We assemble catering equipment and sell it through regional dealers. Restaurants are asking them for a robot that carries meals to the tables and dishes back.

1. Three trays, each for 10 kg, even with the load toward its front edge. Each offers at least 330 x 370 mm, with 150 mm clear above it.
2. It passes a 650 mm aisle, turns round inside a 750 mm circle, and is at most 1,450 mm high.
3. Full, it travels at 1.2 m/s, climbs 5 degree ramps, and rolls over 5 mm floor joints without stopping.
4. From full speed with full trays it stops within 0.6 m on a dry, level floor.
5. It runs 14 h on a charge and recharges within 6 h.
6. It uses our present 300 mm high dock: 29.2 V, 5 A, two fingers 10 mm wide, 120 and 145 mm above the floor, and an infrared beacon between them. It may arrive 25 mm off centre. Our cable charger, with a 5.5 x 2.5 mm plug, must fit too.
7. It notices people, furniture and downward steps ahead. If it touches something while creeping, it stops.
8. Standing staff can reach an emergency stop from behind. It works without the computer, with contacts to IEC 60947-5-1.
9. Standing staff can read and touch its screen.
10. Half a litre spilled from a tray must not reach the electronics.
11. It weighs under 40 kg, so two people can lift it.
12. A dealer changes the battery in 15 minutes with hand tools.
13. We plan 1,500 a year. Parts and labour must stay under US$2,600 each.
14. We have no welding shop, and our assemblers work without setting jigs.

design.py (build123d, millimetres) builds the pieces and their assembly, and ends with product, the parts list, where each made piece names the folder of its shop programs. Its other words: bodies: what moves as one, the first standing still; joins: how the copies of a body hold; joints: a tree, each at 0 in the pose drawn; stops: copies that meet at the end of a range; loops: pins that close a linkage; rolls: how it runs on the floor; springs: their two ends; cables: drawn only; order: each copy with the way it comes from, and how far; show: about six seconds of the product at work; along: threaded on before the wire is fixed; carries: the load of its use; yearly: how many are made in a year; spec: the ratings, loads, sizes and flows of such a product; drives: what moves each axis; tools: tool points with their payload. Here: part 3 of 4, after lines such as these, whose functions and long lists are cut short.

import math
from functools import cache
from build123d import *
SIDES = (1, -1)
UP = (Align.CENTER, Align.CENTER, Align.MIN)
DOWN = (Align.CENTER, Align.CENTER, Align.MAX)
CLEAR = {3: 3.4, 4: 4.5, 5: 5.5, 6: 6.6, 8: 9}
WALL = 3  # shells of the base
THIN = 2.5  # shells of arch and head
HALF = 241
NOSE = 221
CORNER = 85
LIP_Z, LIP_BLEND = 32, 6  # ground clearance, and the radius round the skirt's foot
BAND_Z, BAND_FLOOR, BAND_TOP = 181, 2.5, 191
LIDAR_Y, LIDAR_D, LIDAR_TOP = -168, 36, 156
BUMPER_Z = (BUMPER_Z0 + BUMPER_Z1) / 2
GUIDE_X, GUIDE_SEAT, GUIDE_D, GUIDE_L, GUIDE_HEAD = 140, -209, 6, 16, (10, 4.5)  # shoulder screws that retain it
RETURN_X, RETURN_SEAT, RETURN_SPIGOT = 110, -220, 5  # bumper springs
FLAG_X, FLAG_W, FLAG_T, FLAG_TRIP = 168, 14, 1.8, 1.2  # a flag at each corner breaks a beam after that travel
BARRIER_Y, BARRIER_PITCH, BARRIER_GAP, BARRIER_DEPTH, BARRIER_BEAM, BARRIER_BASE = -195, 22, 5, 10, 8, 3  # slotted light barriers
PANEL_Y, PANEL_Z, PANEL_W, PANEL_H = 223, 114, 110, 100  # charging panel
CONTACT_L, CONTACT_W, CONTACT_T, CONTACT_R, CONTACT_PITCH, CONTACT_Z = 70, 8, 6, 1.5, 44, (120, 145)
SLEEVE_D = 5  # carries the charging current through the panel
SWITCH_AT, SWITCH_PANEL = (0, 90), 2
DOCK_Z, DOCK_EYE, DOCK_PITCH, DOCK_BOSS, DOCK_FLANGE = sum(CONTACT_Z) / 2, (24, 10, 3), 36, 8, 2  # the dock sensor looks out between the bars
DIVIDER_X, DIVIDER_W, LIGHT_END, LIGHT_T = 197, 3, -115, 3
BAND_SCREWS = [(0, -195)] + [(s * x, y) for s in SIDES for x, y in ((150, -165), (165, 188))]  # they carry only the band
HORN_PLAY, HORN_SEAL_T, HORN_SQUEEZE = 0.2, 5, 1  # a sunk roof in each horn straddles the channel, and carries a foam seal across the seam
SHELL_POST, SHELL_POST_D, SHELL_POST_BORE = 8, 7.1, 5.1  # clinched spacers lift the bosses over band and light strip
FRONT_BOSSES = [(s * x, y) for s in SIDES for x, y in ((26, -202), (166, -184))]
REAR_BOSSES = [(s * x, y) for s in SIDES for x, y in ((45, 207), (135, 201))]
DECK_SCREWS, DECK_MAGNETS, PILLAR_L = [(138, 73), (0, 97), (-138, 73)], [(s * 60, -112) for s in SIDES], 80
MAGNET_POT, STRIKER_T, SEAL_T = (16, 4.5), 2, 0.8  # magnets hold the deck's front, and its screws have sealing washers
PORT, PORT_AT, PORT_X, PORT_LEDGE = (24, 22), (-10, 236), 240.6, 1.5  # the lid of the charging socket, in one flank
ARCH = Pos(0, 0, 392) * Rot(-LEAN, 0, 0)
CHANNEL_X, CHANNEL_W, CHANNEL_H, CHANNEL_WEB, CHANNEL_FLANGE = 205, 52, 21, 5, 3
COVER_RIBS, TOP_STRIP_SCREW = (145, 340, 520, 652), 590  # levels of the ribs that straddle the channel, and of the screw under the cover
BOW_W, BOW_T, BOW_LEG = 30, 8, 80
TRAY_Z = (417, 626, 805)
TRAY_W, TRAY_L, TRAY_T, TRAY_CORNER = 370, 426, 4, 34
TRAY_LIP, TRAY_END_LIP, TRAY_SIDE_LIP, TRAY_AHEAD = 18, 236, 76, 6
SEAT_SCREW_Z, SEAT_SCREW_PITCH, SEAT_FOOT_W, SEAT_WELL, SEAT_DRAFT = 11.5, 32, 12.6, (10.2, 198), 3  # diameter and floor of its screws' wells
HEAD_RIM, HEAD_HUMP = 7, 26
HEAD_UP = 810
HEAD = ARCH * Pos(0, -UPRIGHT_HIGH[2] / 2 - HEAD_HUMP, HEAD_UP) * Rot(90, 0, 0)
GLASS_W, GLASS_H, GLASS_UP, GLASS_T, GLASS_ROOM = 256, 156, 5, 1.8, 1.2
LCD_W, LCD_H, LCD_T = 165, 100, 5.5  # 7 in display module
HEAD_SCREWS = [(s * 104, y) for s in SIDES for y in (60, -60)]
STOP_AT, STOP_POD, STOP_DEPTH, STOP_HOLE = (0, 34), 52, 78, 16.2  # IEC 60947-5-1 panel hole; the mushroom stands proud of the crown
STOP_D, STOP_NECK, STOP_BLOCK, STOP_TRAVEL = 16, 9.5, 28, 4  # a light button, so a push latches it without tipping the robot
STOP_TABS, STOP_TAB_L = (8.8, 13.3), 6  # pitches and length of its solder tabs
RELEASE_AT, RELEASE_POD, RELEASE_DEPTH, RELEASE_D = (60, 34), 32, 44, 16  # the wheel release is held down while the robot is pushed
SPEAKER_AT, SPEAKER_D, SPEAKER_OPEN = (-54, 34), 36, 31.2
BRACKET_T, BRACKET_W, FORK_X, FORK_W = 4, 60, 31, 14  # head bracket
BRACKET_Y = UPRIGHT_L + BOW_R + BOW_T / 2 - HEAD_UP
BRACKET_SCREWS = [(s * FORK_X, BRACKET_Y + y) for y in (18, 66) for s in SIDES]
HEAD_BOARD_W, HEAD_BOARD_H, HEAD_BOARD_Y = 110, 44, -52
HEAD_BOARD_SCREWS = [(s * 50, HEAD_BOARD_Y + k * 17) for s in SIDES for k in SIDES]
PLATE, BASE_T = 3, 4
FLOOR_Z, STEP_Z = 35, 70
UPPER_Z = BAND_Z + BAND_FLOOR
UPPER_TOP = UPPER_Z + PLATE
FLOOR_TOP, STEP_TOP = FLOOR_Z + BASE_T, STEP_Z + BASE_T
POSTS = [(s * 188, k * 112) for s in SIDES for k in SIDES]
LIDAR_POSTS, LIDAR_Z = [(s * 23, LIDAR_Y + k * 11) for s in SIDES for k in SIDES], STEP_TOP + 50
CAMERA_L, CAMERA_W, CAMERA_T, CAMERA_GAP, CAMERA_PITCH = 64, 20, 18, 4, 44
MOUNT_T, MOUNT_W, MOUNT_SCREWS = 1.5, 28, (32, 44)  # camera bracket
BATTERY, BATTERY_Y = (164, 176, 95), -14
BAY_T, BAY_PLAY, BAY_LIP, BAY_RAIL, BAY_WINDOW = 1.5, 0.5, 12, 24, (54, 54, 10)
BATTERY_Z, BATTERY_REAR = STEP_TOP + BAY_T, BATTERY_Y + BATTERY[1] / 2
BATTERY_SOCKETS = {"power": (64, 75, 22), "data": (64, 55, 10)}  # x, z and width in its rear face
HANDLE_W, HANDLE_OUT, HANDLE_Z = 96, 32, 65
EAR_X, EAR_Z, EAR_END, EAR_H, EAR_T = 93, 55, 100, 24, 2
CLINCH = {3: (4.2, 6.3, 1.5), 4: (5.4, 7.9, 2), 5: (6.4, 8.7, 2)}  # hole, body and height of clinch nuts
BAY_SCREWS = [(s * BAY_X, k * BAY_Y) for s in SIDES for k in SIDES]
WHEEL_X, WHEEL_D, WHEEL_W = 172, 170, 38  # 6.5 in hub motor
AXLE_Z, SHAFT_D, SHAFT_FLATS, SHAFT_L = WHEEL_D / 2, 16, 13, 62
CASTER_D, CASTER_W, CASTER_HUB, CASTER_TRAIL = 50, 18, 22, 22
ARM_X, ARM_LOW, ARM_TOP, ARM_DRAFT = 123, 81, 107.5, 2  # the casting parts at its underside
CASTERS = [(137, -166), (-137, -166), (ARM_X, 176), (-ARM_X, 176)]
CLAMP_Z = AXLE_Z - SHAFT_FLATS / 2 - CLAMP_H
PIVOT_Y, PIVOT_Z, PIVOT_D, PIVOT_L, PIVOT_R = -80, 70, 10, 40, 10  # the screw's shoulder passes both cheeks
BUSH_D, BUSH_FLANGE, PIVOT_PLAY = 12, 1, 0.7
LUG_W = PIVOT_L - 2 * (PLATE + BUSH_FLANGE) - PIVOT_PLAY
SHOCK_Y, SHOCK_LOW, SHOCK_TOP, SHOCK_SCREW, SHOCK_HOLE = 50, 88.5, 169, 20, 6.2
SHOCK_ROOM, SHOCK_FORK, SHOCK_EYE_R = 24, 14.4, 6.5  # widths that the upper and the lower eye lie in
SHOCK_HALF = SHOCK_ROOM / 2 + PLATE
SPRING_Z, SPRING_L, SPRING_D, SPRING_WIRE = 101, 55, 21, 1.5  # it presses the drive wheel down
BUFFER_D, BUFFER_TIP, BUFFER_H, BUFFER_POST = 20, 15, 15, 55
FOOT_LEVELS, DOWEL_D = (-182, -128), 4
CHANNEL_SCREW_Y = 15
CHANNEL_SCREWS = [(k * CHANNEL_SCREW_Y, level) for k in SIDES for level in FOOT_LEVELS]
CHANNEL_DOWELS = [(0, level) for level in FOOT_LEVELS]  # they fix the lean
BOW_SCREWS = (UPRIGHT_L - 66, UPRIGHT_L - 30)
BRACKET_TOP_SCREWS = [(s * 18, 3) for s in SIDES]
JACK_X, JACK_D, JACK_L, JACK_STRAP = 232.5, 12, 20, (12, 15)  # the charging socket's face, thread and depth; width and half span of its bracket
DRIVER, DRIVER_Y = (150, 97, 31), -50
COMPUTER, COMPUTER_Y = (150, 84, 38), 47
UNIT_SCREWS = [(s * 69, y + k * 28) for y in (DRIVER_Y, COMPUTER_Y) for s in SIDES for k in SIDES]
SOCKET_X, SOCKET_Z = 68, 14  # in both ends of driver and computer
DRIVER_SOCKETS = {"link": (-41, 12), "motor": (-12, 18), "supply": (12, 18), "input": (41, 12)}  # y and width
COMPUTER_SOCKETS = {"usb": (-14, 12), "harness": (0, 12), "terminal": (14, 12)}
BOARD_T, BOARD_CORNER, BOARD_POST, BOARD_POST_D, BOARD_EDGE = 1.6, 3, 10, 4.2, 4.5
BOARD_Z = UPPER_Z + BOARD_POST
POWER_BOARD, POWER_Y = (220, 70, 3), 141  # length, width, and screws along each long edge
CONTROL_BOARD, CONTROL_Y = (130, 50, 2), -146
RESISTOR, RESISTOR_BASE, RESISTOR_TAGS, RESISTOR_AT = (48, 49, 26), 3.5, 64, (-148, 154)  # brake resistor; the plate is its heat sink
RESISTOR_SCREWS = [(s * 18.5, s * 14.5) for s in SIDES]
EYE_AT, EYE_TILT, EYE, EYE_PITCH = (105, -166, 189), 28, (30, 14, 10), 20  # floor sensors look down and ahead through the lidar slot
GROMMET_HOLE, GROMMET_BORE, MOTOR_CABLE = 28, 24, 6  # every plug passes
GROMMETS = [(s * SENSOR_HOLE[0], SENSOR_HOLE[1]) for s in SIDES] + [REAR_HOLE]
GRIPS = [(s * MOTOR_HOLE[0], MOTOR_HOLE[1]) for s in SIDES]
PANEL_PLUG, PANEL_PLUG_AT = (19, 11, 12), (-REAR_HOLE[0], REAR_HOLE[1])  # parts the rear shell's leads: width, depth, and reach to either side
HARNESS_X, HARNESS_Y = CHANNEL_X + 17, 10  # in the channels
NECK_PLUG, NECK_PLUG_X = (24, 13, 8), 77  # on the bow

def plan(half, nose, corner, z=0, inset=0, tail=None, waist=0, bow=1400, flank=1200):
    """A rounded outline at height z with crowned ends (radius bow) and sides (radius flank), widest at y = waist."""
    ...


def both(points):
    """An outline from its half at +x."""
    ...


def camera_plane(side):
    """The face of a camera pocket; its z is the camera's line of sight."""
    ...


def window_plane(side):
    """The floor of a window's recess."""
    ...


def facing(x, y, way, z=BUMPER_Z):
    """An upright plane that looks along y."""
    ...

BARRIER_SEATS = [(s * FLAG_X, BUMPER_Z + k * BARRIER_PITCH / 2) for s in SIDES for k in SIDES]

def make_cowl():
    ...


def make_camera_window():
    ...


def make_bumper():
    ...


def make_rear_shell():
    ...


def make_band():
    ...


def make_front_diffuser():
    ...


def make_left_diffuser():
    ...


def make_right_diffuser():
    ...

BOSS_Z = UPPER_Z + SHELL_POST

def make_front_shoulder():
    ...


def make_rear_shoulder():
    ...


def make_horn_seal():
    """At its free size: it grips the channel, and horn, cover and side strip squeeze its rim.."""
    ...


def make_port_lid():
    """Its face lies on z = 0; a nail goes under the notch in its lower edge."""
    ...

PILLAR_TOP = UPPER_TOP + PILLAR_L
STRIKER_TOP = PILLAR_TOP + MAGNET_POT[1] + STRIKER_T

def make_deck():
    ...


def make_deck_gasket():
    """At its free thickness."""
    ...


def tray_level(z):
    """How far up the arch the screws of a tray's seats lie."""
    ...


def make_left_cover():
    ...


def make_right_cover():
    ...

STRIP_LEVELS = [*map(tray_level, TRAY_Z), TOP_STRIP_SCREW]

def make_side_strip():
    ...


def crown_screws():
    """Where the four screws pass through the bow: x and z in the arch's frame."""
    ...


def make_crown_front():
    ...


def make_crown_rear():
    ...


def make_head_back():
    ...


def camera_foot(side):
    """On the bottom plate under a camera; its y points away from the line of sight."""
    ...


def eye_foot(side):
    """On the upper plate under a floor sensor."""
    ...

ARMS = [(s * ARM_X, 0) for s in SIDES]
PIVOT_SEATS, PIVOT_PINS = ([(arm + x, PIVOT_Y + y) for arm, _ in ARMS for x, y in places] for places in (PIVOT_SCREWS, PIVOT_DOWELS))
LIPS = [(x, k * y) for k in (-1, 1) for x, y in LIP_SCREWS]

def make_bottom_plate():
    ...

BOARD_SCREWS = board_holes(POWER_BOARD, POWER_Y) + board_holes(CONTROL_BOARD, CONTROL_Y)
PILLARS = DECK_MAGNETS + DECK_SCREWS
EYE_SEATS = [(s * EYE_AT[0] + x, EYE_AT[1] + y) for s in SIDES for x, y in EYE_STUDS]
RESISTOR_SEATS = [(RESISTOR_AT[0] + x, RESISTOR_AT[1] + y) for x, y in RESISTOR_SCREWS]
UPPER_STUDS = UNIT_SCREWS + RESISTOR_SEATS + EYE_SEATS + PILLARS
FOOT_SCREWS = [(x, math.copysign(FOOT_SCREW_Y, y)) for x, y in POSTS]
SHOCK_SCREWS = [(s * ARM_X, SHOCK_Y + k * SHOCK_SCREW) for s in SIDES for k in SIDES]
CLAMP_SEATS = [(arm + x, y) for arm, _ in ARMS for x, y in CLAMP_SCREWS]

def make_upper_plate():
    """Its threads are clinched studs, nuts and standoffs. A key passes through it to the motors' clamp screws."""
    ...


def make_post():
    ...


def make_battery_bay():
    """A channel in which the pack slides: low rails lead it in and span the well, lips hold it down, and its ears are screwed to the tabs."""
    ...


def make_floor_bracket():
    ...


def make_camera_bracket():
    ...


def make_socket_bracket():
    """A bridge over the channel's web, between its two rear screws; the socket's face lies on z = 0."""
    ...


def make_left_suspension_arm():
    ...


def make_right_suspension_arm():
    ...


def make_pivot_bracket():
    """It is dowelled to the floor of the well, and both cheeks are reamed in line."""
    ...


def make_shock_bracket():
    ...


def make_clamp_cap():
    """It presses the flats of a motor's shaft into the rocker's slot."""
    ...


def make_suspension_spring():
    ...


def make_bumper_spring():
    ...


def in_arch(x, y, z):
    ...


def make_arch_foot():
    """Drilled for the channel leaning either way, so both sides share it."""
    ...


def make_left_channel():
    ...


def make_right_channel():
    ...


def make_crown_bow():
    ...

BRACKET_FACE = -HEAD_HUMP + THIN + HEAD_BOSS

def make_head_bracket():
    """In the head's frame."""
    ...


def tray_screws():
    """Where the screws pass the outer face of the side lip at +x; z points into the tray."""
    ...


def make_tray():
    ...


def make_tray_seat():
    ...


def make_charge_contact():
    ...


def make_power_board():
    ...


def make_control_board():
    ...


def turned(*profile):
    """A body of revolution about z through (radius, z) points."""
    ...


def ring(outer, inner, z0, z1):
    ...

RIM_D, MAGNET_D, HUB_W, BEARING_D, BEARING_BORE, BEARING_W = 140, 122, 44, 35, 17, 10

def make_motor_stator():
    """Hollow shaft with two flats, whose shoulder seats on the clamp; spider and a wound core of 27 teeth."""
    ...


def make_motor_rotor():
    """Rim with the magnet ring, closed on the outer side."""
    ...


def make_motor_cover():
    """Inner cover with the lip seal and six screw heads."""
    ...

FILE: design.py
def make_motor_bearing():
    """6003-2RS."""
    with BuildPart() as bearing:
        add(ring(BEARING_D, BEARING_BORE + 0.06, 0, BEARING_W))
        add([ring(BEARING_D - 5, BEARING_BORE + 5, z, z + 0.6) for z in (0, BEARING_W - 0.6)], mode=Mode.SUBTRACT)
    return bearing.part


def make_motor_encoder():
    return ring(66, 24, -5, -2)


def make_motor_tyre():
    with BuildPart() as tyre:
        add(ring(WHEEL_D, RIM_D, -WHEEL_W / 2, WHEEL_W / 2))
        fillet(tyre.edges().filter_by(GeomType.CIRCLE).group_by(SortBy.RADIUS)[-1], 8)
        add([ring(WHEEL_D + 2, WHEEL_D - 4, z - 1, z + 1) for z in (-6, 6)], mode=Mode.SUBTRACT)
    return tyre.part


# A caster's head seats at z = 0, and its wheel lies toward +x.
CASTER_AXLE = Location((CASTER_TRAIL, 0, CASTER_D / 2 - STEP_Z), (90, 0, 0))


def make_caster_head():
    return turned((0, 15), (3, 15), (4, 14), (4, 0), (16, 0), (18, -2), (18, -4), (6, -4), (6, -6.4), (8.5, -6.4), (8.5, -8.4), (0, -8.4))


def make_caster_fork():
    with BuildPart() as fork:
        with BuildSketch(Plane.XY.offset(-4.2)):
            Circle(18)
            Rectangle(25, CASTER_HUB + 4)
            Circle(6.1, mode=Mode.SUBTRACT)
        extrude(amount=-2)
        for s in SIDES:
            with BuildSketch(Plane.XZ.offset(s * (CASTER_HUB / 2 + 1))):
                Polygon((-12.5, -4.2), (CASTER_TRAIL - 7, CASTER_D / 2 - STEP_Z - 3.5), (CASTER_TRAIL + 7.4, CASTER_D / 2 - STEP_Z + 2.5), (12.5, -4.2), align=None)
                with Locations((CASTER_TRAIL, CASTER_D / 2 - STEP_Z)):
                    Circle(8)
            extrude(amount=1, both=True)
        with Locations(CASTER_AXLE):
            Cylinder(3, CASTER_HUB + 4)
            with Locations(*[(0, 0, s * (CASTER_HUB / 2 + 3)) for s in SIDES]):
                Cylinder(5, 2)
    return fork.part


def make_caster_wheel():
    with BuildPart() as wheel:
        with Locations(CASTER_AXLE):
            Cylinder(CASTER_D / 2, CASTER_W)
            fillet(wheel.edges().filter_by(GeomType.CIRCLE), 4)
            Cylinder(CASTER_D * 0.37, CASTER_W, mode=Mode.SUBTRACT)
            Cylinder(CASTER_D * 0.37, CASTER_W / 2)
            Cylinder(7, CASTER_HUB - 0.4)
            Hole(3.1)
    return wheel.part


def damper_eye(z, width):
    with BuildPart() as eye:
        with Locations(Location((0, 0, z), (0, 90, 0))):
            Cylinder(SHOCK_EYE_R, 12)
            Cylinder(5, width)
            Hole(3.05)
    return eye.part


def make_damper_body():
    seat = SPRING_Z + SPRING_L
    with BuildPart() as body:
        add(turned((2.55, seat - 36), (7.5, seat - 36), (7.5, seat), (12, seat), (12, seat + 2.5), (5.5, seat + 2.5), (5.5, SHOCK_TOP - 3.5), (0, SHOCK_TOP - 3.5), (0, SHOCK_TOP - 4.5), (2.55, SHOCK_TOP - 4.5)))
        add(damper_eye(SHOCK_TOP, SHOCK_ROOM - 0.4))
    return body.part


def make_damper_rod():
    with BuildPart() as rod:
        add(turned((0, SHOCK_LOW + 4), (5, SHOCK_LOW + 4), (5, SPRING_Z - 2.5), (11, SPRING_Z - 2.5), (11, SPRING_Z), (2.5, SPRING_Z), (2.5, SPRING_Z + 45), (0, SPRING_Z + 45)))
        add(damper_eye(SHOCK_LOW, SHOCK_FORK - 0.4))
    return rod.part


def make_buffer():
    return turned((2.2, 0), (BUFFER_D / 2, 0), (BUFFER_TIP / 2, BUFFER_H), (4.5, BUFFER_H), (4.5, 5), (2.2, 5))


def make_bush():
    """The flange lies on z = 0; the bore is E10 once pressed in."""
    return turned((PIVOT_D / 2 + 0.03, BUSH_FLANGE), (9, BUSH_FLANGE), (9, 0), (BUSH_D / 2, 0), (BUSH_D / 2, -5.2), (BUSH_D / 2 - 0.45, -6), (PIVOT_D / 2 + 0.03, -6))


def make_battery():
    length = BATTERY[1] / 2
    with BuildPart() as battery:
        Box(*BATTERY, align=UP)
        fillet(battery.edges(), 4)
        for x, z, width in BATTERY_SOCKETS.values():
            with Locations((x, length, z)):
                Box(width, 8, 12, align=(Align.CENTER, Align.MIN, Align.CENTER))
        with BuildSketch(facing(0, length, -1, EAR_Z)):
            RectangleRounded(2 * EAR_END - 2, EAR_H, 3)
            with GridLocations(2 * EAR_X, 0, 2, 1):
                Circle(5 / 2, mode=Mode.SUBTRACT)
        extrude(amount=EAR_T)
        with BuildSketch(Plane.XY.offset(HANDLE_Z)):
            for inset, mode in ((0, Mode.ADD), (7, Mode.SUBTRACT)):
                with Locations((0, length)):
                    RectangleRounded(HANDLE_W - 2 * inset, 2 * (HANDLE_OUT - inset), 12 - inset, mode=mode)
        extrude(amount=6, both=True)
    return battery.part


def make_brake_resistor():
    """A wire-wound resistor in a ribbed aluminium housing, with a tag at each end."""
    width, length, height = RESISTOR
    with BuildPart() as resistor:
        Box(width, length, RESISTOR_BASE, align=UP)
        Box(width - 22, length, height, align=UP)
        with Locations((0, 0, height)), GridLocations(6, 0, 4, 1):
            Box(2.5, length, 3, align=DOWN, mode=Mode.SUBTRACT)
        with Locations(facing(0, 0, 1, height / 2)):
            Cylinder(1.6, RESISTOR_TAGS)
        with Locations(*[(x, y, RESISTOR_BASE) for x, y in RESISTOR_SCREWS]):
            Hole(CLEAR[4] / 2, RESISTOR_BASE)
    return resistor.part


def boxed_unit(size, sockets):
    """A finned case on a base with two screw flanges, and sockets in both ends."""
    length, width, height = size
    with BuildPart() as unit:
        Box(length, width, 2, align=UP)
        Box(length - 26, width, height, align=UP)
        with Locations((0, 0, height)), GridLocations(9, 0, 13, 1):
            Box(5, width, 7, align=DOWN, mode=Mode.SUBTRACT)
        for y, across in sockets.values():
            with Locations((0, y, SOCKET_Z)):
                Box(2 * SOCKET_X, across, 12)
        with Locations(*[(x, y - DRIVER_Y, 2) for x, y in UNIT_SCREWS[:4]]):
            Hole(CLEAR[4] / 2, 2)
    return unit.part


def make_motor_driver():
    return boxed_unit(DRIVER, DRIVER_SOCKETS)


def make_computer():
    return boxed_unit(COMPUTER, COMPUTER_SOCKETS)


def make_lidar_base():
    with BuildPart() as base:
        with BuildSketch():
            RectangleRounded(54, 30, 4)
            with Locations(*[(x, y - LIDAR_Y) for x, y in LIDAR_POSTS]):
                Circle(CLEAR[3] / 2, mode=Mode.SUBTRACT)
        extrude(amount=2)
        with BuildSketch():
            RectangleRounded(LIDAR_D + 2, LIDAR_D + 2, 6)
        extrude(amount=13)
        with Locations((0, 0, 13)):
            Hole(4.05, 8)
    return base.part


def make_lidar_rotor():
    """Spindle and turntable of the scan motor."""
    return turned((0, 5), (4, 5), (4, 13.3), (LIDAR_D / 2, 13.3), (LIDAR_D / 2, 16), (0, 16))


def make_lidar_head():
    """Sender and receiver look out side by side."""
    top = LIDAR_TOP - LIDAR_Z
    with BuildPart() as head:
        add(turned((0, 16), (LIDAR_D / 2, 16), (LIDAR_D / 2, top - 1.5), (LIDAR_D / 2 - 1.5, top), (0, top)))
        with Locations((0, -LIDAR_D / 2, top - 8)):
            Box(LIDAR_D, 14, 11, mode=Mode.SUBTRACT)
        with Locations(*[Plane((s * 6, 7 - LIDAR_D / 2, top - 8), z_dir=(0, -1, 0)) for s in SIDES]):
            Cylinder(4.5, 4, align=UP)
            with Locations((0, 0, 4)):
                Hole(3.3, 1.5)
    return head.part


def make_depth_camera():
    with BuildPart() as camera:
        with BuildSketch():
            RectangleRounded(CAMERA_L, CAMERA_W, 5)
        extrude(amount=-CAMERA_T)
        with GridLocations(20, 0, 3, 1):
            Hole(4, 1)
        with Locations(Plane((0, 0, -CAMERA_T), x_dir=(1, 0, 0), z_dir=(0, 0, -1))), GridLocations(CAMERA_PITCH, 0, 2, 1):
            Hole(3 / 2, 6)
    return camera.part


def make_floor_sensor():
    """Sender and receiver look out along z."""
    with BuildPart() as sensor:
        with BuildSketch():
            RectangleRounded(*EYE[:2], 3)
        extrude(amount=-EYE[2])
        with GridLocations(9, 0, 2, 1):
            Hole(3, 1)
        with Locations(Plane((0, 0, -EYE[2]), x_dir=(1, 0, 0), z_dir=(0, 0, -1))), GridLocations(EYE_PITCH, 0, 2, 1):
            Hole(3 / 2, 6)
    return sensor.part


def make_dock_sensor():
    """Sender, receiver and beacon eye look out along z, from a nose on a flange."""
    with BuildPart() as sensor:
        with BuildSketch():
            RectangleRounded(*DOCK_EYE)
        extrude(amount=-THIN - DOCK_BOSS - DOCK_FLANGE - 4)
        with GridLocations(7, 0, 3, 1):
            Hole(2.5, 1)
        with BuildSketch(Plane.XY.offset(-THIN - DOCK_BOSS)):
            SlotCenterToCenter(DOCK_PITCH, DOCK_EYE[1])
            with GridLocations(DOCK_PITCH, 0, 2, 1):
                Circle(3.2 / 2, mode=Mode.SUBTRACT)
        extrude(amount=-DOCK_FLANGE)
    return sensor.part


def make_bumper_sensor():
    """The fork stands up from its flange, and the socket lies behind."""
    with BuildPart() as sensor:
        with BuildSketch():
            SlotCenterToCenter(BARRIER_PITCH, 7, rotation=90)
            with GridLocations(0, BARRIER_PITCH, 1, 2):
                Circle(3.2 / 2, mode=Mode.SUBTRACT)
        extrude(amount=-BARRIER_BASE)
        with GridLocations(0, BARRIER_GAP + 4, 1, 2):
            Box(7, 4, BARRIER_DEPTH, align=UP)
        Box(6, 10, BARRIER_BASE + 7, align=DOWN)
    return sensor.part


def make_light_strip():
    with BuildPart() as strip:
        extrude(plan(HALF, NOSE, CORNER, UPPER_TOP, 6), amount=4.5, dir=(0, 0, 1))
        extrude(plan(HALF, NOSE, CORNER, UPPER_TOP, 10), amount=4.5, dir=(0, 0, 1), mode=Mode.SUBTRACT)
        split(bisect_by=Plane.XZ.offset(-LIGHT_END))
    return strip.part


def make_display():
    with BuildPart() as display:
        with Locations((0, GLASS_UP, -GLASS_T)):
            Box(LCD_W, LCD_H, LCD_T, align=DOWN)
    return display.part


def make_head_computer():
    with BuildPart() as board:
        with BuildSketch():
            RectangleRounded(HEAD_BOARD_W, HEAD_BOARD_H, 2)
            with Locations(*[(x, y - HEAD_BOARD_Y) for x, y in HEAD_BOARD_SCREWS]):
                Circle(2.7 / 2, mode=Mode.SUBTRACT)
        extrude(amount=BOARD_T)
        for x, y, size in ((0, -3, (30, 26, 5)), (-27, -6, (16, 14, 3)), (26, -8, (12, 14, 3)), (36, 16, (12, 8, 7.5)), (-36, 16, (8, 8, 7.5)), (0, 17, (28, 6, 4))):  # processor, radio, memory and sockets
            with Locations((x, y)):
                Box(*size, align=UP)
    return board.part


def make_speaker():
    return turned((SPEAKER_D / 2, 0), (SPEAKER_D / 2, 1.2), (14.5, 3), (8, 3), (8, 5.5), (0, 5.5), (0, 1.5), (6, 2.2), (15.6, 0.7), (15.6, 0))


def make_stop_body():
    return turned((6.7, 5), (9, 5), (10, 4), (10, 0), (STOP_D / 2, 0), (STOP_D / 2, -STOP_NECK), (0, -STOP_NECK), (0, 0), (6.7, 0))


def make_stop_head():
    return turned((0, 4.2), (6.5, 4.2), (6.5, 13), (15, 13), (15, 21), (13, 25), (7, 27), (0, 27))


def make_stop_nut():
    return ring(20, STOP_D, -THIN - 4, -THIN)


def make_stop_contacts():
    with BuildPart() as contacts:
        with Locations((0, 0, -STOP_NECK)):
            Box(20, 20, STOP_BLOCK - STOP_NECK, align=DOWN)
        with Locations((0, 0, -STOP_BLOCK)), GridLocations(*STOP_TABS, 2, 2):
            Box(2.8, 0.5, STOP_TAB_L, align=DOWN)
    return contacts.part


def make_main_switch():
    with BuildPart() as switch:
        add(turned((0, -5), (9.7, -5), (9.7, 2.2), (12, 2.2), (13, 0), (11.45, 0), (11.45, -SWITCH_PANEL), (11.9, -SWITCH_PANEL), (11, -10), (11, -17), (0, -17)))
        with Locations((0, 0, -17)), GridLocations(7, 0, 2, 1):
            Box(0.8, 6.3, 8, align=DOWN)
    return switch.part


def make_main_rocker():
    with BuildPart() as rocker:
        with Locations(Rot(10, 0, 0)):
            Sphere(9.6, arc_size1=-15, arc_size2=20)
    return rocker.part


def make_release_body():
    r = RELEASE_D / 2
    with BuildPart() as body:
        add(turned((0, -3.1), (r - 1.9, -3.1), (r - 1.9, 2), (r + 0.2, 2), (r + 1, 1.2), (r + 1, 0), (r, 0), (r, -15), (r - 1, -15), (r - 1, -26), (0, -26)))
        with Locations((0, 0, -26)), GridLocations(4, 0, 3, 1):
            Box(0.5, 2.8, 7, align=DOWN)
    return body.part


def make_release_button():
    with BuildPart() as button:
        with Locations((0, 0, -0.5)):
            Cylinder(RELEASE_D / 2 - 2, 2.8, align=UP)
        fillet(button.edges().sort_by(Axis.Z)[-1], 0.25)
    return button.part


def make_release_nut():
    """It lies where it would on a panel of 2."""
    with BuildPart() as hexagon:
        with BuildSketch(Plane.XY.offset(-2)):
            RegularPolygon(18 / 2, 6, major_radius=False)
            Circle(RELEASE_D / 2 + 0.04, mode=Mode.SUBTRACT)
        extrude(amount=-3)
    return hexagon.part


def make_charge_socket():
    """For a 5.5 x 2.5 barrel plug; its flange stands on z = 0, and two tags lie behind."""
    r = JACK_D / 2
    with BuildPart() as jack:
        add(turned((0, 0), (1.25, -1), (1.25, -9), (2.9, -9), (2.9, 1.5), (r + 0.5, 1.5), (r + 1, 0), (r, 0), (r, -9), (r - 1, -9), (r - 1, 5 - JACK_L), (0, 5 - JACK_L)))
        with Locations((0, 0, 5 - JACK_L)), GridLocations(6, 0, 2, 1):
            Box(0.6, 2.8, 5, align=DOWN)
    return jack.part


def make_charge_nut():
    return nut(JACK_D, 14, 2)


def make_panel_plug():
    """Socket and plug, mated; two barbs hold the socket's flange down on the plate."""
    width, depth, reach = PANEL_PLUG
    with BuildPart() as plug:
        with BuildSketch(Plane.XY.offset(-PLATE / 2)):
            RectangleRounded(width, depth, 1)
        extrude(amount=reach, both=True)
        Box(width + 5, depth, 1.5, align=UP)
        with BuildSketch(Plane.XZ):
            Polygon(*both([(width / 2, -PLATE - 4), (width / 2 + 0.6, -PLATE)]), align=None)
        extrude(amount=2.5, both=True)
    return plug.part


def make_neck_plug():
    """Socket and plug, mated, with their latch."""
    with BuildPart() as plug:
        Box(*NECK_PLUG, align=UP)
        with Locations((0, 0, NECK_PLUG[2])):
            Box(10, 3.5, 1.4, align=UP)
    return plug.part


def studded_disc(d, height, stud):
    """The disc stands on z = 0, and its M4 stud points down."""
    return turned(*shank(4, stud), (d / 2, 0), (d / 2, height), (0, height))


def make_deck_magnet():
    return studded_disc(*MAGNET_POT, 8)


def make_deck_striker():
    return studded_disc(MAGNET_POT[0] + 2, STRIKER_T, 6)


def make_ring_terminal():
    with BuildPart() as tag:
        add(ring(7, 3.2, 0, 0.8))
        with Locations((3, 0, 0)):
            Box(11, 4, 0.8, align=(Align.MIN, Align.CENTER, Align.MIN))
        with Locations((7, 0, 0)):
            Box(7, 4, 4, align=(Align.MIN, Align.CENTER, Align.MIN))
    return tag.part


def snap_bushing(inside):
    hole, bore = GROMMET_HOLE / 2, inside / 2
    return turned((bore, 1), (bore + 0.6, 1.6), (hole + 1.2, 1.6), (hole + 1.8, 0), (hole - 0.05, 0), (hole - 0.05, -PLATE), (hole + 0.4, -PLATE), (hole - 0.8, -PLATE - 5), (bore, -PLATE - 5))


def make_grommet():
    return snap_bushing(GROMMET_BORE)


def make_cable_grip():
    """Its two halves close round the cable, so the plug passes the bare hole."""
    return snap_bushing(MOTOR_CABLE)


# ---------------------------------------------------------------- fasteners


def keyed(body, top, key):
    with BuildPart() as screw:
        add(body)
        with BuildSketch(Plane.XY.offset(top)):
            RegularPolygon(key / 2, 6, major_radius=False)
        extrude(amount=-key * 0.5, mode=Mode.SUBTRACT)
    return screw.part


def shank(d, length):
    return (0, -length), (d * 0.39, -length), (d / 2, -length + d * 0.11), (d / 2, 0)


def cap_screw(d, length):
    """ISO 4762."""
    head, key = {3: (5.5, 2.5), 4: (7, 3), 5: (8.5, 4), 6: (10, 5), 8: (13, 6)}[d]
    return keyed(turned(*shank(d, length), (head / 2, 0), (head / 2, d * 0.9), (head / 2 - d * 0.1, d), (0, d)), d, key)


def button_screw(d, length):
    """ISO 7380."""
    return keyed(turned(*shank(d, length), (0.95 * d, 0), (0.95 * d, 0.08 * d), (0.75 * d, 0.36 * d), (0.38 * d, 0.55 * d), (0, 0.55 * d)), 0.55 * d, {3: 2, 4: 2.5, 5: 3, 6: 4}[d])


def countersunk_screw(d, length):
    """ISO 10642."""
    return keyed(turned(*shank(d, length)[:3], (d / 2, -0.62 * d), (1.12 * d, 0), (0, 0)), 0, 0.625 * d)


def tapping_screw(d, length):
    return keyed(turned((0, -length), (0.1 * d, -length), (d / 2, 0.8 * d - length), (d / 2, 0), (0.95 * d, 0), (0.95 * d, 0.48 * d), (0.62 * d, 0.8 * d), (0, 0.8 * d)), 0.8 * d, 0.7 * d)


def shoulder_screw(d, length, m, thread, head, height):
    """ISO 7379; the shoulder's end lies on z = 0."""
    return keyed(turned(*shank(m, thread), (d / 2, 0), (d / 2, length), (head / 2, length), (head / 2, length + height), (0, length + height)), length + height, round(d / 2))


def nut(d, across, height):
    with BuildPart() as hexagon:
        with BuildSketch():
            RegularPolygon(across / 2, 6, major_radius=False)
            Circle(d / 2, mode=Mode.SUBTRACT)
        extrude(amount=height)
    return hexagon.part


def lock_nut(d, across, height, overall):
    """ISO 7040."""
    with BuildPart() as locked:
        add(nut(d, across, height))
        add(turned((d / 2, height), (0.47 * across, height), (0.4 * across, overall), (d / 2, overall)))
    return locked.part


def insert(d, length):
    return ring(d + 1, d, -length, 0)


def clinch_stud(d, length):
    """Its head lies flush with the sheet's far face, at z = 0."""
    return turned((0, 0), (d / 2, 0), (d / 2, length - d * 0.12), (d * 0.39, length), (0, length))


TAPPED = 12  # depth of a standoff's thread


def standoff(d, length, stud):
    """Hexagon standoff with a tapped top; at z = 0 it has a stud, or is tapped too."""
    with BuildPart() as post:
        with BuildSketch():
            RegularPolygon({3: 5.5, 4: 7}[d] / 2, 6, major_radius=False)
        extrude(amount=length)
        if stud:
            Cylinder(d / 2, stud, align=DOWN)
        with Locations(Plane.XY.offset(length), *([] if stud else [-Plane.XY])):
            Hole(d / 2, TAPPED)
    return post.part


# Screws and standoffs without a lock nut go in with threadlocker, of a kind that suits ABS
SCREWS = {
    "Lower post screw": ("ISO4762", 6, 16), "Upper post screw": ("ISO4762", 6, 20), "Foot screw": ("ISO4762", 6, 16), "Channel screw": ("ISO4762", 6, 20),
    "Clamp screw": ("ISO4762", 6, 40), "Lower shock pin": ("ISO4762", 6, 40), "Upper shock pin": ("ISO4762", 6, 40), "Buffer screw": ("ISO4762", 4, 10),
    "Band screw": ("ISO10642", 3, 8), "Bracket screw": ("ISO7380", 5, 8), "Bay screw": ("ISO7380", 4, 6), "Battery screw": ("ISO7380", 4, 8), "Mount screw": ("ISO7380", 4, 6),
    "Camera screw": ("ISO7380", 3, 6), "Floor sensor screw": ("ISO7380", 3, 6), "Lidar screw": ("ISO4762", 3, 6), "Board screw": ("ISO7380", 3, 6),
    "Shell screw": ("ISO7380", 4, 16), "Lip screw": ("ISO7380", 4, 12), "Deck screw": ("ISO7380", 4, 12), "Bumper sensor screw": ("TAPPING", 2.9, 9.5),
    "Contact screw": ("ISO7380", 3, 8), "Bow screw": ("ISO7380", 5, 16), "Seat screw": ("ISO7380", 5, 16), "Tray screw": ("ISO7380", 5, 12), "Strip screw": ("TAPPING", 3.5, 19),
    "Crown screw": ("ISO4762", 3, 40), "Neck screw": ("ISO7380", 4, 12), "Head bracket screw": ("ISO7380", 4, 8),
    "Head board screw": ("TAPPING", 2.2, 6.5), "Head screw": ("TAPPING", 2.9, 9.5), "Dock sensor screw": ("TAPPING", 2.9, 9.5),
}
INSERTS = {"Shoulder insert": (4, 6), "Deck insert": (4, 6), "Bumper insert": (5, 10), "Crown insert": (3, 4), "Head insert": (4, 5)}
STANDOFFS = {"Lip standoff": (4, STEP_Z - LIP_Z - WALL, 0), "Buffer standoff": (4, BUFFER_POST, 0), "Lidar standoff": (3, LIDAR_Z - STEP_TOP, 6), "Deck pillar": (4, PILLAR_L, 0)}
STUDS = {"Plate stud": (4, 12), "Lip stud": (4, 12), "Shock stud": (5, 15)}


def make_screw(name):
    standard, d, length = SCREWS[name]
    return {"ISO4762": cap_screw, "ISO7380": button_screw, "ISO10642": countersunk_screw, "TAPPING": tapping_screw}[standard](d, length)


def make_insert(name):
    return insert(*INSERTS[name])


def make_standoff(name):
    return standoff(*STANDOFFS[name])


def make_stud(name):
    return clinch_stud(*STUDS[name])


def make_clinch_nut(d):
    hole, body, height = CLINCH[d]
    return turned((d / 2, -0.9), (hole / 2, -0.9), (hole / 2, 0), (body / 2, 0), (body / 2, height), (d / 2, height))


def make_dowel():
    """ISO 2338."""
    with BuildPart() as dowel:
        Cylinder(DOWEL_D / 2, PLATE + CHANNEL_WEB, align=UP)
        chamfer(dowel.edges().filter_by(GeomType.CIRCLE), DOWEL_D / 10)
    return dowel.part


def make_deck_seal():
    return ring(9, 4.3, 0, SEAL_T)


def make_board_standoff():
    return ring(BOARD_POST_D, 3, 0, BOARD_POST)


def make_shell_spacer():
    return ring(SHELL_POST_D, SHELL_POST_BORE, 0, SHELL_POST)


def make_pivot_bolt():
    """The shoulder is f9."""
    return shoulder_screw(PIVOT_D - 0.03, PIVOT_L, 8, 13, 16, 7)


WASHER_T = 1.6


def make_pivot_washer():
    """ISO 7089."""
    return ring(16, 8.4, 0, WASHER_T)


def make_guide_bolt():
    return shoulder_screw(GUIDE_D, GUIDE_L, 5, 9.5, *GUIDE_HEAD)


def make_m8_nut():
    return lock_nut(8, 13, 6.8, 9.2)


def make_m6_nut():
    return lock_nut(6, 10, 5.2, 7)


def make_m5_nut():
    return lock_nut(5, 8, 4.7, 6.2)


def make_m4_nut():
    return lock_nut(4, 7, 3.2, 5)


def make_contact_sleeve():
    return ring(SLEEVE_D, 3.2, 0, THIN)


# ---------------------------------------------------------------- where the copies lie

X, Y, Z = Vector(1, 0, 0), Vector(0, 1, 0), Vector(0, 0, 1)
ARCH_UP, ARCH_BACK = Plane(ARCH).z_dir, Plane(ARCH).y_dir
HEAD_OUT = Plane(HEAD).z_dir


def at(x, y, z, way=Z):
    """A place whose z points along way."""
    return Plane((x, y, z), z_dir=way).location


def level(places, z, way=Z):
    return [at(x, y, z, way) for x, y in places]


def tray_y(z):
    return in_arch(0, 0, tray_level(z)).Y

def contact_screw(side, z, under=0):
    return Plane((side * CONTACT_PITCH / 2, PANEL_Y - THIN - under, z), x_dir=-X, z_dir=-Y).location


HALF_TURNS = [Rot(0, 0, 0), Rot(0, 0, 180)]
MOTORS = [Plane((s * WHEEL_X, 0, AXLE_Z), x_dir=Y * s, z_dir=X * s).location for s in SIDES]
DAMPERS = [Pos(s * ARM_X, SHOCK_Y) for s in SIDES]
SWIVELS = [Pos(x, y, STEP_Z) * Rot(0, 0, -90) for x, y in CASTERS]
EYES = [Pos(s * EYE_AT[0], *EYE_AT[1:]) * Rot(90 + EYE_TILT, 0, 0) for s in SIDES]
CAMERAS = [camera_plane(s).offset(-CAMERA_GAP).location for s in SIDES]
STOP = HEAD * Plane((*STOP_AT, -STOP_DEPTH), x_dir=X, z_dir=-Z).location
RELEASE = HEAD * Plane((*RELEASE_AT, -RELEASE_DEPTH), x_dir=X, z_dir=-Z).location
MAIN_SWITCH, DOCK = (Plane((x, PANEL_Y, z), x_dir=X, z_dir=Y).location for x, z in (SWITCH_AT, (0, DOCK_Z)))
JACK_LEVEL = sum(FOOT_LEVELS) / 2
JACK = ARCH * Plane((JACK_X, CHANNEL_SCREW_Y, JACK_LEVEL), x_dir=Z, z_dir=X).location
TRAY_SEATS = [Pos(0, tray_y(z), z) * turn for turn in HALF_TURNS for z in TRAY_Z]

PLACES = {
    "Post": level(POSTS, STEP_TOP),
    "Lower post screw": level(POSTS, STEP_Z, -Z),
    "Upper post screw": level(POSTS, UPPER_TOP + PLATE),
    "Caster nut": level(CASTERS[2:], STEP_TOP),
    "Lip stud": level(LIPS, STEP_TOP, -Z),
    "Lip standoff": level(LIPS, STEP_Z, -Z),
    "Lip screw": level(LIPS, LIP_Z, -Z),
    "Pivot bracket": [Pos(s * ARM_X, PIVOT_Y, FLOOR_TOP) for s in SIDES],
    "Pivot dowel": level(PIVOT_PINS, FLOOR_Z),
    "Shock bracket": [Pos(s * ARM_X, SHOCK_Y, UPPER_Z) for s in SIDES],
    "Bracket screw": level(PIVOT_SEATS, FLOOR_TOP + PLATE),
    "Shock stud": level(SHOCK_SCREWS, UPPER_TOP, -Z),
    "Bracket nut": level(SHOCK_SCREWS, UPPER_Z - PLATE, -Z),
    "Plate stud": level(UPPER_STUDS, UPPER_Z) + level(ARMS, UPPER_TOP, -Z),
    "Shell spacer": level(FRONT_BOSSES + REAR_BOSSES, UPPER_Z),
    "Band nut": level(BAND_SCREWS, UPPER_TOP),
    "Band screw": level(BAND_SCREWS, BAND_Z, -Z),
    "Bush": [at(s * ARM_X + k * LUG_W / 2, PIVOT_Y, PIVOT_Z, X * k) for s in SIDES for k in SIDES],
    "Pivot bolt": [at(s * (ARM_X - PIVOT_L / 2), PIVOT_Y, PIVOT_Z, X * s) for s in SIDES],
    "Pivot washer": [at(s * (ARM_X - PIVOT_L / 2), PIVOT_Y, PIVOT_Z, X * -s) for s in SIDES],
    "Pivot nut": [at(s * (ARM_X - PIVOT_L / 2 - WASHER_T), PIVOT_Y, PIVOT_Z, X * -s) for s in SIDES],
    "Clamp cap": [Pos(x, y, CLAMP_Z) for x, y in ARMS],
    "Clamp screw": level(CLAMP_SEATS, ARM_TOP),
    "Motor bearing": [motor * Pos(0, 0, z) for motor in MOTORS for z in (8, -8 - BEARING_W)],
    "Suspension spring": [damper * Pos(0, 0, SPRING_Z) for damper in DAMPERS],
    "Lower shock pin": [at(s * (ARM_X + SHOCK_HALF), SHOCK_Y, SHOCK_LOW, X * s) for s in SIDES],
    "Upper shock pin": [at(s * (ARM_X + SHOCK_HALF), SHOCK_Y, SHOCK_TOP, X * s) for s in SIDES],
    "Shock nut": [at(s * (ARM_X - SHOCK_HALF), SHOCK_Y, z, X * -s) for z in (SHOCK_LOW, SHOCK_TOP) for s in SIDES],
    "Buffer standoff": level(ARMS, UPPER_Z, -Z),
    "Buffer": level(ARMS, FLOOR_TOP) + level(ARMS, UPPER_Z - BUFFER_POST, -Z),
    "Buffer screw": level(ARMS, FLOOR_TOP + 5) + level(ARMS, UPPER_Z - BUFFER_POST - 5, -Z),
    "Bay nut": [at(s * EAR_X, BATTERY_REAR - EAR_T - BAY_T, BATTERY_Z + EAR_Z, -Y) for s in SIDES],
    "Bay screw": level(BAY_SCREWS, BATTERY_Z),
    "Battery screw": [at(s * EAR_X, BATTERY_REAR, BATTERY_Z + EAR_Z, Y) for s in SIDES],
    "Bumper sensor": [facing(s * FLAG_X, BARRIER_Y, -1).location for s in SIDES],
    "Bumper sensor screw": [at(x, BARRIER_Y + BARRIER_BASE, z, Y) for x, z in BARRIER_SEATS],
    "Floor bracket": [eye_foot(s) for s in SIDES],
    "Floor sensor screw": [eye * at(k * EYE_PITCH / 2, 0, -EYE[2] - MOUNT_T, -Z) for eye in EYES for k in SIDES],
    "Camera bracket": [camera_foot(s) for s in SIDES],
    "Mount screw": [camera_foot(s) * Pos(0, y, MOUNT_T) for s in SIDES for y in MOUNT_SCREWS],
    "Camera screw": [camera * at(k * CAMERA_PITCH / 2, 0, -CAMERA_T - MOUNT_T, -Z) for camera in CAMERAS for k in SIDES],
    "Camera window": [window_plane(s).location for s in SIDES],
    "Lidar standoff": level(LIDAR_POSTS, STEP_TOP),
    "Lidar screw": level(LIDAR_POSTS, LIDAR_Z + 2),
    "Grommet": level(GROMMETS, UPPER_TOP),
    "Cable grip": level(GRIPS, UPPER_TOP),
    "Unit nut": level(UNIT_SCREWS, UPPER_TOP + 2) + level(RESISTOR_SEATS, UPPER_TOP + RESISTOR_BASE) + level(EYE_SEATS, UPPER_TOP + MOUNT_T),
    "Board standoff": level(BOARD_SCREWS, UPPER_Z),
    "Board screw": level(BOARD_SCREWS, BOARD_Z + BOARD_T),
    "Deck pillar": level(PILLARS, UPPER_TOP),
    "Deck magnet": level(DECK_MAGNETS, PILLAR_TOP),
    "Deck striker": level(DECK_MAGNETS, STRIKER_TOP, -Z),
    "Deck insert": level(DECK_MAGNETS, STRIKER_TOP, -Z),
    "Deck seal": level(DECK_SCREWS, PILLAR_TOP + THIN),
    "Deck screw": level(DECK_SCREWS, PILLAR_TOP + THIN + SEAL_T),
    "Shoulder insert": level(FRONT_BOSSES + REAR_BOSSES, BOSS_Z, -Z),
    "Shell screw": level(FRONT_BOSSES + REAR_BOSSES, UPPER_Z, -Z),
    "Bumper insert": [at(s * GUIDE_X, GUIDE_SEAT - GUIDE_L, BUMPER_Z, Y) for s in SIDES],
    "Guide bolt": [at(s * GUIDE_X, GUIDE_SEAT - GUIDE_L, BUMPER_Z, Y) for s in SIDES],
    "Bumper spring": [at(s * RETURN_X, RETURN_SEAT, BUMPER_Z, -Y) for s in SIDES],
    "Charge contact": [Plane((0, PANEL_Y + CONTACT_T / 2, z), x_dir=X, z_dir=Y).location for z in CONTACT_Z],
    "Contact sleeve": [at(-CONTACT_PITCH / 2, PANEL_Y, z, -Y) for z in CONTACT_Z],
    "Ring terminal": [contact_screw(-1, z) for z in CONTACT_Z],
    "Contact screw": [contact_screw(s, z, under) for z in CONTACT_Z for s, under in ((1, 0), (-1, 0.8))],
    "Dock sensor screw": [DOCK * at(s * DOCK_PITCH / 2, 0, -THIN - DOCK_BOSS - DOCK_FLANGE, -Z) for s in SIDES],
    "Arch foot": [Pos(0, 0, UPPER_TOP) * turn for turn in HALF_TURNS],
    "Foot screw": level(FOOT_SCREWS, UPPER_TOP + PLATE),
    "Foot nut": level(FOOT_SCREWS, UPPER_Z, -Z),
    "Channel screw": [ARCH * at(s * (CHANNEL_X - PLATE), y, z, X * -s) for s in SIDES for y, z in CHANNEL_SCREWS],
    "Channel nut": [ARCH * at(s * (CHANNEL_X + CHANNEL_WEB) + (MOUNT_T if s > 0 and y > 0 else 0), y, z, X * s) for s in SIDES for y, z in CHANNEL_SCREWS],
    "Channel dowel": [ARCH * at(s * (CHANNEL_X - PLATE), y, z, X * s) for s in SIDES for y, z in CHANNEL_DOWELS],
    "Tray nut": [seat * at(CHANNEL_X + CHANNEL_WEB, k * SEAT_SCREW_PITCH / 2, SEAT_SCREW_Z, X) for seat in TRAY_SEATS for k in SIDES],
    "Horn seal": [ARCH * Pos(0, 0, -HORN_SEAL_T / 2) * turn for turn in HALF_TURNS],
    "Neck plug": [ARCH * Pos(s * NECK_PLUG_X, HARNESS_Y, HEAD_UP + BRACKET_Y) for s in SIDES],
    "Bow screw": [ARCH * at(s * (CHANNEL_X + CHANNEL_WEB + BOW_T), 0, z, X * s) for s in SIDES for z in BOW_SCREWS],
    "Side strip": [ARCH * turn for turn in HALF_TURNS],
    "Strip screw": [ARCH * at(s * (CHANNEL_X - (0 if z == TOP_STRIP_SCREW else THIN)), 0, z, X * -s) for s in SIDES for z in STRIP_LEVELS],
    "Tray": [Pos(0, tray_y(z) - TRAY_AHEAD, z) for z in TRAY_Z],
    "Tray seat": TRAY_SEATS,
    "Seat screw": [seat * at(SEAT_WELL[1], k * SEAT_SCREW_PITCH / 2, SEAT_SCREW_Z, -X) for seat in TRAY_SEATS for k in SIDES],
    "Tray screw": [seat * screw * Pos(0, 0, TRAY_T) for seat in TRAY_SEATS for screw in tray_screws()],
    "Crown insert": [ARCH * at(x, -BOW_W / 2, z, Y) for x, z in crown_screws()],
    "Crown screw": [ARCH * at(x, BOW_W / 2 + THIN, z, Y) for x, z in crown_screws()],
    "Neck screw": [ARCH * place for place in level(BRACKET_TOP_SCREWS, HEAD_UP + BRACKET_Y - BOW_T, -Z)],
    "Head insert": [HEAD * place for place in level(BRACKET_SCREWS, BRACKET_FACE)],
    "Head bracket screw": [HEAD * place for place in level(BRACKET_SCREWS, BRACKET_FACE + BRACKET_T)],
    "Head board screw": [HEAD * place for place in level(HEAD_BOARD_SCREWS, BRACKET_FACE + BOARD_T)],
    "Head screw": [HEAD * place for place in level(HEAD_SCREWS, -HEAD_RIM - 9, -Z)],
}

if __name__ == "__main__":
    assembly = Compound(children=[
        make_bottom_plate(),  # Bottom plate-1
        *[place * part for part in [make_post()] for place in PLACES["Post"]],  # Post
        *[place * part for part in [make_screw("Lower post screw")] for place in PLACES["Lower post screw"]],  # Lower post screw
        *[place * part for part in [make_screw("Upper post screw")] for place in PLACES["Upper post screw"]],  # Upper post screw
        Pos(0, 0, UPPER_Z) * make_upper_plate(),  # Upper plate-1
        *[place * part for part in [make_stud("Plate stud")] for place in PLACES["Plate stud"]],  # Plate stud
        *[place * part for part in [make_stud("Shock stud")] for place in PLACES["Shock stud"]],  # Shock stud
        *[place * part for part in [make_caster_head()] for place in SWIVELS],  # Caster head
        *[place * part for part in [make_caster_fork()] for place in SWIVELS],  # Caster fork
        *[place * part for part in [make_caster_wheel()] for place in SWIVELS],  # Caster wheel
        *[place * part for part in [make_m8_nut()] for place in PLACES["Caster nut"]],  # Caster nut
        *[place * part for part in [make_dowel()] for place in PLACES["Pivot dowel"]],  # Pivot dowel
        *[place * part for part in [make_pivot_bracket()] for place in PLACES["Pivot bracket"]],  # Pivot bracket
        *[place * part for part in [make_shock_bracket()] for place in PLACES["Shock bracket"]],  # Shock bracket
        *[place * part for part in [make_screw("Bracket screw")] for place in PLACES["Bracket screw"]],  # Bracket screw
        *[place * part for part in [make_m5_nut()] for place in PLACES["Bracket nut"]],  # Bracket nut
        Pos(*ARMS[0]) * make_left_suspension_arm(),  # Left suspension arm-1
        Pos(*ARMS[1]) * make_right_suspension_arm(),  # Right suspension arm-1
        *[place * part for part in [make_bush()] for place in PLACES["Bush"]],  # Bush
        *[place * part for part in [make_pivot_bolt()] for place in PLACES["Pivot bolt"]],  # Pivot bolt
        *[place * part for part in [make_pivot_washer()] for place in PLACES["Pivot washer"]],  # Pivot washer
        *[place * part for part in [make_m8_nut()] for place in PLACES["Pivot nut"]],  # Pivot nut
        *[place * part for part in [make_clamp_cap()] for place in PLACES["Clamp cap"]],  # Clamp cap
        *[place * part for part in [make_screw("Clamp screw")] for place in PLACES["Clamp screw"]],  # Clamp screw
        *[place * part for part in [make_motor_stator()] for place in MOTORS],  # Motor stator
        *[place * part for part in [make_motor_encoder()] for place in MOTORS],  # Motor encoder
        *[place * part for part in [make_motor_rotor()] for place in MOTORS],  # Motor rotor
        *[place * part for part in [make_motor_cover()] for place in MOTORS],  # Motor cover
        *[place * part for part in [make_motor_tyre()] for place in MOTORS],  # Motor tyre
        *[place * part for part in [make_motor_bearing()] for place in PLACES["Motor bearing"]],  # Motor bearing
        *[place * part for part in [make_damper_body()] for place in DAMPERS],  # Damper body
        *[place * part for part in [make_damper_rod()] for place in DAMPERS],  # Damper rod
        *[place * part for part in [make_suspension_spring()] for place in PLACES["Suspension spring"]],  # Suspension spring
        *[place * part for part in [make_screw("Lower shock pin")] for place in PLACES["Lower shock pin"]],  # Lower shock pin
        *[place * part for part in [make_screw("Upper shock pin")] for place in PLACES["Upper shock pin"]],  # Upper shock pin
        *[place * part for part in [make_m6_nut()] for place in PLACES["Shock nut"]],  # Shock nut
        *[place * part for part in [make_standoff("Buffer standoff")] for place in PLACES["Buffer standoff"]],  # Buffer standoff
        *[place * part for part in [make_buffer()] for place in PLACES["Buffer"]],  # Buffer
        *[place * part for part in [make_screw("Buffer screw")] for place in PLACES["Buffer screw"]],  # Buffer screw
        Pos(0, BATTERY_Y, BATTERY_Z) * make_battery(),  # Battery-1
        *[place * part for part in [make_screw("Battery screw")] for place in PLACES["Battery screw"]],  # Battery screw
        Pos(0, 0, STEP_TOP) * make_battery_bay(),  # Battery bay-1
        *[place * part for part in [make_clinch_nut(4)] for place in PLACES["Bay nut"]],  # Bay nut
        *[place * part for part in [make_screw("Bay screw")] for place in PLACES["Bay screw"]],  # Bay screw
        *[place * part for part in [make_floor_bracket()] for place in PLACES["Floor bracket"]],  # Floor bracket
        *[place * part for part in [make_floor_sensor()] for place in EYES],  # Floor sensor
        *[place * part for part in [make_screw("Floor sensor screw")] for place in PLACES["Floor sensor screw"]],  # Floor sensor screw
        *[place * part for part in [make_camera_bracket()] for place in PLACES["Camera bracket"]],  # Camera bracket
        *[place * part for part in [make_screw("Mount screw")] for place in PLACES["Mount screw"]],  # Mount screw
        *[place * part for part in [make_depth_camera()] for place in CAMERAS],  # Depth camera
        *[place * part for part in [make_screw("Camera screw")] for place in PLACES["Camera screw"]],  # Camera screw
        *[place * part for part in [make_standoff("Lidar standoff")] for place in PLACES["Lidar standoff"]],  # Lidar standoff
        Pos(0, LIDAR_Y, LIDAR_Z) * make_lidar_base(),  # Lidar base-1
        Pos(0, LIDAR_Y, LIDAR_Z) * make_lidar_rotor(),  # Lidar rotor-1
        Pos(0, LIDAR_Y, LIDAR_Z) * make_lidar_head(),  # Lidar head-1
        *[place * part for part in [make_screw("Lidar screw")] for place in PLACES["Lidar screw"]],  # Lidar screw
        *[place * part for part in [make_grommet()] for place in PLACES["Grommet"]],  # Grommet
        *[place * part for part in [make_cable_grip()] for place in PLACES["Cable grip"]],  # Cable grip
        Pos(*PANEL_PLUG_AT, UPPER_TOP) * make_panel_plug(),  # Panel plug-1
        Pos(*RESISTOR_AT, UPPER_TOP) * make_brake_resistor(),  # Brake resistor-1
        Pos(0, DRIVER_Y, UPPER_TOP) * make_motor_driver(),  # Motor driver-1
        Pos(0, COMPUTER_Y, UPPER_TOP) * make_computer(),  # Computer-1
        *[place * part for part in [make_m4_nut()] for place in PLACES["Unit nut"]],  # Unit nut
        *[place * part for part in [make_board_standoff()] for place in PLACES["Board standoff"]],  # Board standoff
        Pos(0, POWER_Y, BOARD_Z) * make_power_board(),  # Power board-1
        Pos(0, CONTROL_Y, BOARD_Z) * make_control_board(),  # Control board-1
        *[place * part for part in [make_screw("Board screw")] for place in PLACES["Board screw"]],  # Board screw
        make_band(),  # Band-1
        *[place * part for part in [make_clinch_nut(3)] for place in PLACES["Band nut"]],  # Band nut
        *[place * part for part in [make_screw("Band screw")] for place in PLACES["Band screw"]],  # Band screw
        make_light_strip(),  # Light strip-1
        make_front_diffuser(),  # Front diffuser-1
        make_left_diffuser(),  # Left diffuser-1
        make_right_diffuser(),  # Right diffuser-1
        make_front_shoulder(),  # Front shoulder-1
        make_rear_shoulder(),  # Rear shoulder-1
        Plane((PORT_X, *PORT_AT), x_dir=Y, z_dir=X).location * make_port_lid(),  # Port lid-1
        *[place * part for part in [make_shell_spacer()] for place in PLACES["Shell spacer"]],  # Shell spacer
        *[place * part for part in [make_insert("Shoulder insert")] for place in PLACES["Shoulder insert"]],  # Shoulder insert
        *[place * part for part in [make_screw("Shell screw")] for place in PLACES["Shell screw"]],  # Shell screw
        *[place * part for part in [make_standoff("Deck pillar")] for place in PLACES["Deck pillar"]],  # Deck pillar
        *[place * part for part in [make_deck_magnet()] for place in PLACES["Deck magnet"]],  # Deck magnet
        make_deck(),  # Deck-1
        make_deck_gasket(),  # Deck gasket-1
        *[place * part for part in [make_insert("Deck insert")] for place in PLACES["Deck insert"]],  # Deck insert
        *[place * part for part in [make_deck_striker()] for place in PLACES["Deck striker"]],  # Deck striker
        *[place * part for part in [make_deck_seal()] for place in PLACES["Deck seal"]],  # Deck seal
        *[place * part for part in [make_screw("Deck screw")] for place in PLACES["Deck screw"]],  # Deck screw
        *[place * part for part in [make_stud("Lip stud")] for place in PLACES["Lip stud"]],  # Lip stud
        *[place * part for part in [make_standoff("Lip standoff")] for place in PLACES["Lip standoff"]],  # Lip standoff
        make_cowl(),  # Cowl-1
        *[place * part for part in [make_camera_window()] for place in PLACES["Camera window"]],  # Camera window
        make_bumper(),  # Bumper-1
        *[place * part for part in [make_insert("Bumper insert")] for place in PLACES["Bumper insert"]],  # Bumper insert
        *[place * part for part in [make_bumper_spring()] for place in PLACES["Bumper spring"]],  # Bumper spring
        *[place * part for part in [make_guide_bolt()] for place in PLACES["Guide bolt"]],  # Guide bolt
        *[place * part for part in [make_bumper_sensor()] for place in PLACES["Bumper sensor"]],  # Bumper sensor
        *[place * part for part in [make_screw("Bumper sensor screw")] for place in PLACES["Bumper sensor screw"]],  # Bumper sensor screw
        make_rear_shell(),  # Rear shell-1
        *[place * part for part in [make_screw("Lip screw")] for place in PLACES["Lip screw"]],  # Lip screw
        *[place * part for part in [make_charge_contact()] for place in PLACES["Charge contact"]],  # Charge contact
        *[place * part for part in [make_contact_sleeve()] for place in PLACES["Contact sleeve"]],  # Contact sleeve
        *[place * part for part in [make_ring_terminal()] for place in PLACES["Ring terminal"]],  # Ring terminal
        *[place * part for part in [make_screw("Contact screw")] for place in PLACES["Contact screw"]],  # Contact screw
        MAIN_SWITCH * make_main_switch(),  # Main switch-1
        MAIN_SWITCH * make_main_rocker(),  # Main rocker-1
        DOCK * make_dock_sensor(),  # Dock sensor-1
        *[place * part for part in [make_screw("Dock sensor screw")] for place in PLACES["Dock sensor screw"]],  # Dock sensor screw
        *[place * part for part in [make_arch_foot()] for place in PLACES["Arch foot"]],  # Arch foot
        *[place * part for part in [make_screw("Foot screw")] for place in PLACES["Foot screw"]],  # Foot screw
        *[place * part for part in [make_m6_nut()] for place in PLACES["Foot nut"]],  # Foot nut
        ARCH * make_left_channel(),  # Left channel-1
        ARCH * make_right_channel(),  # Right channel-1
        *[place * part for part in [make_screw("Channel screw")] for place in PLACES["Channel screw"]],  # Channel screw
        *[place * part for part in [make_m6_nut()] for place in PLACES["Channel nut"]],  # Channel nut
        *[place * part for part in [make_dowel()] for place in PLACES["Channel dowel"]],  # Channel dowel
        JACK * make_socket_bracket(),  # Socket bracket-1
        JACK * make_charge_socket(),  # Charge socket-1
        JACK * Pos(0, 0, -MOUNT_T - 2) * make_charge_nut(),  # Charge nut-1
        *[place * part for part in [make_horn_seal()] for place in PLACES["Horn seal"]],  # Horn seal
        *[place * part for part in [make_clinch_nut(5)] for place in PLACES["Tray nut"]],  # Tray nut
        ARCH * make_crown_bow(),  # Crown bow-1
        *[place * part for part in [make_screw("Bow screw")] for place in PLACES["Bow screw"]],  # Bow screw
        *[place * part for part in [make_neck_plug()] for place in PLACES["Neck plug"]],  # Neck plug
        ARCH * make_left_cover(),  # Left cover-1
        ARCH * HALF_TURNS[1] * make_right_cover(),  # Right cover-1
        *[place * part for part in [make_side_strip()] for place in PLACES["Side strip"]],  # Side strip
        *[place * part for part in [make_screw("Strip screw")] for place in PLACES["Strip screw"]],  # Strip screw
        *[place * part for part in [make_tray()] for place in PLACES["Tray"]],  # Tray
        *[place * part for part in [make_tray_seat()] for place in PLACES["Tray seat"]],  # Tray seat
        *[place * part for part in [make_screw("Seat screw")] for place in PLACES["Seat screw"]],  # Seat screw
        *[place * part for part in [make_screw("Tray screw")] for place in PLACES["Tray screw"]],  # Tray screw
        ARCH * make_crown_front(),  # Crown front-1
        ARCH * make_crown_rear(),  # Crown rear-1
        *[place * part for part in [make_insert("Crown insert")] for place in PLACES["Crown insert"]],  # Crown insert
        *[place * part for part in [make_screw("Crown screw")] for place in PLACES["Crown screw"]],  # Crown screw
        HEAD * make_head_bracket(),  # Head bracket-1
        *[place * part for part in [make_screw("Neck screw")] for place in PLACES["Neck screw"]],  # Neck screw
        HEAD * make_head_back(),  # Head back-1
        *[place * part for part in [make_insert("Head insert")] for place in PLACES["Head insert"]],  # Head insert
        *[place * part for part in [make_screw("Head bracket screw")] for place in PLACES["Head bracket screw"]],  # Head bracket screw
        HEAD * Pos(0, HEAD_BOARD_Y, BRACKET_FACE) * make_head_computer(),  # Head computer-1
        *[place * part for part in [make_screw("Head board screw")] for place in PLACES["Head board screw"]],  # Head board screw
        HEAD * Pos(*SPEAKER_AT, THIN - HEAD_HUMP) * make_speaker(),  # Speaker-1
        STOP * make_stop_body(),  # Stop body-1
        STOP * make_stop_head(),  # Stop head-1
        STOP * make_stop_nut(),  # Stop nut-1

        STOP * make_stop_contacts(),  # Stop contacts-1
        RELEASE * make_release_body(),  # Release body-1
        RELEASE * make_release_button(),  # Release button-1
        RELEASE * Pos(0, 0, 2 - THIN) * make_release_nut(),  # Release nut-1
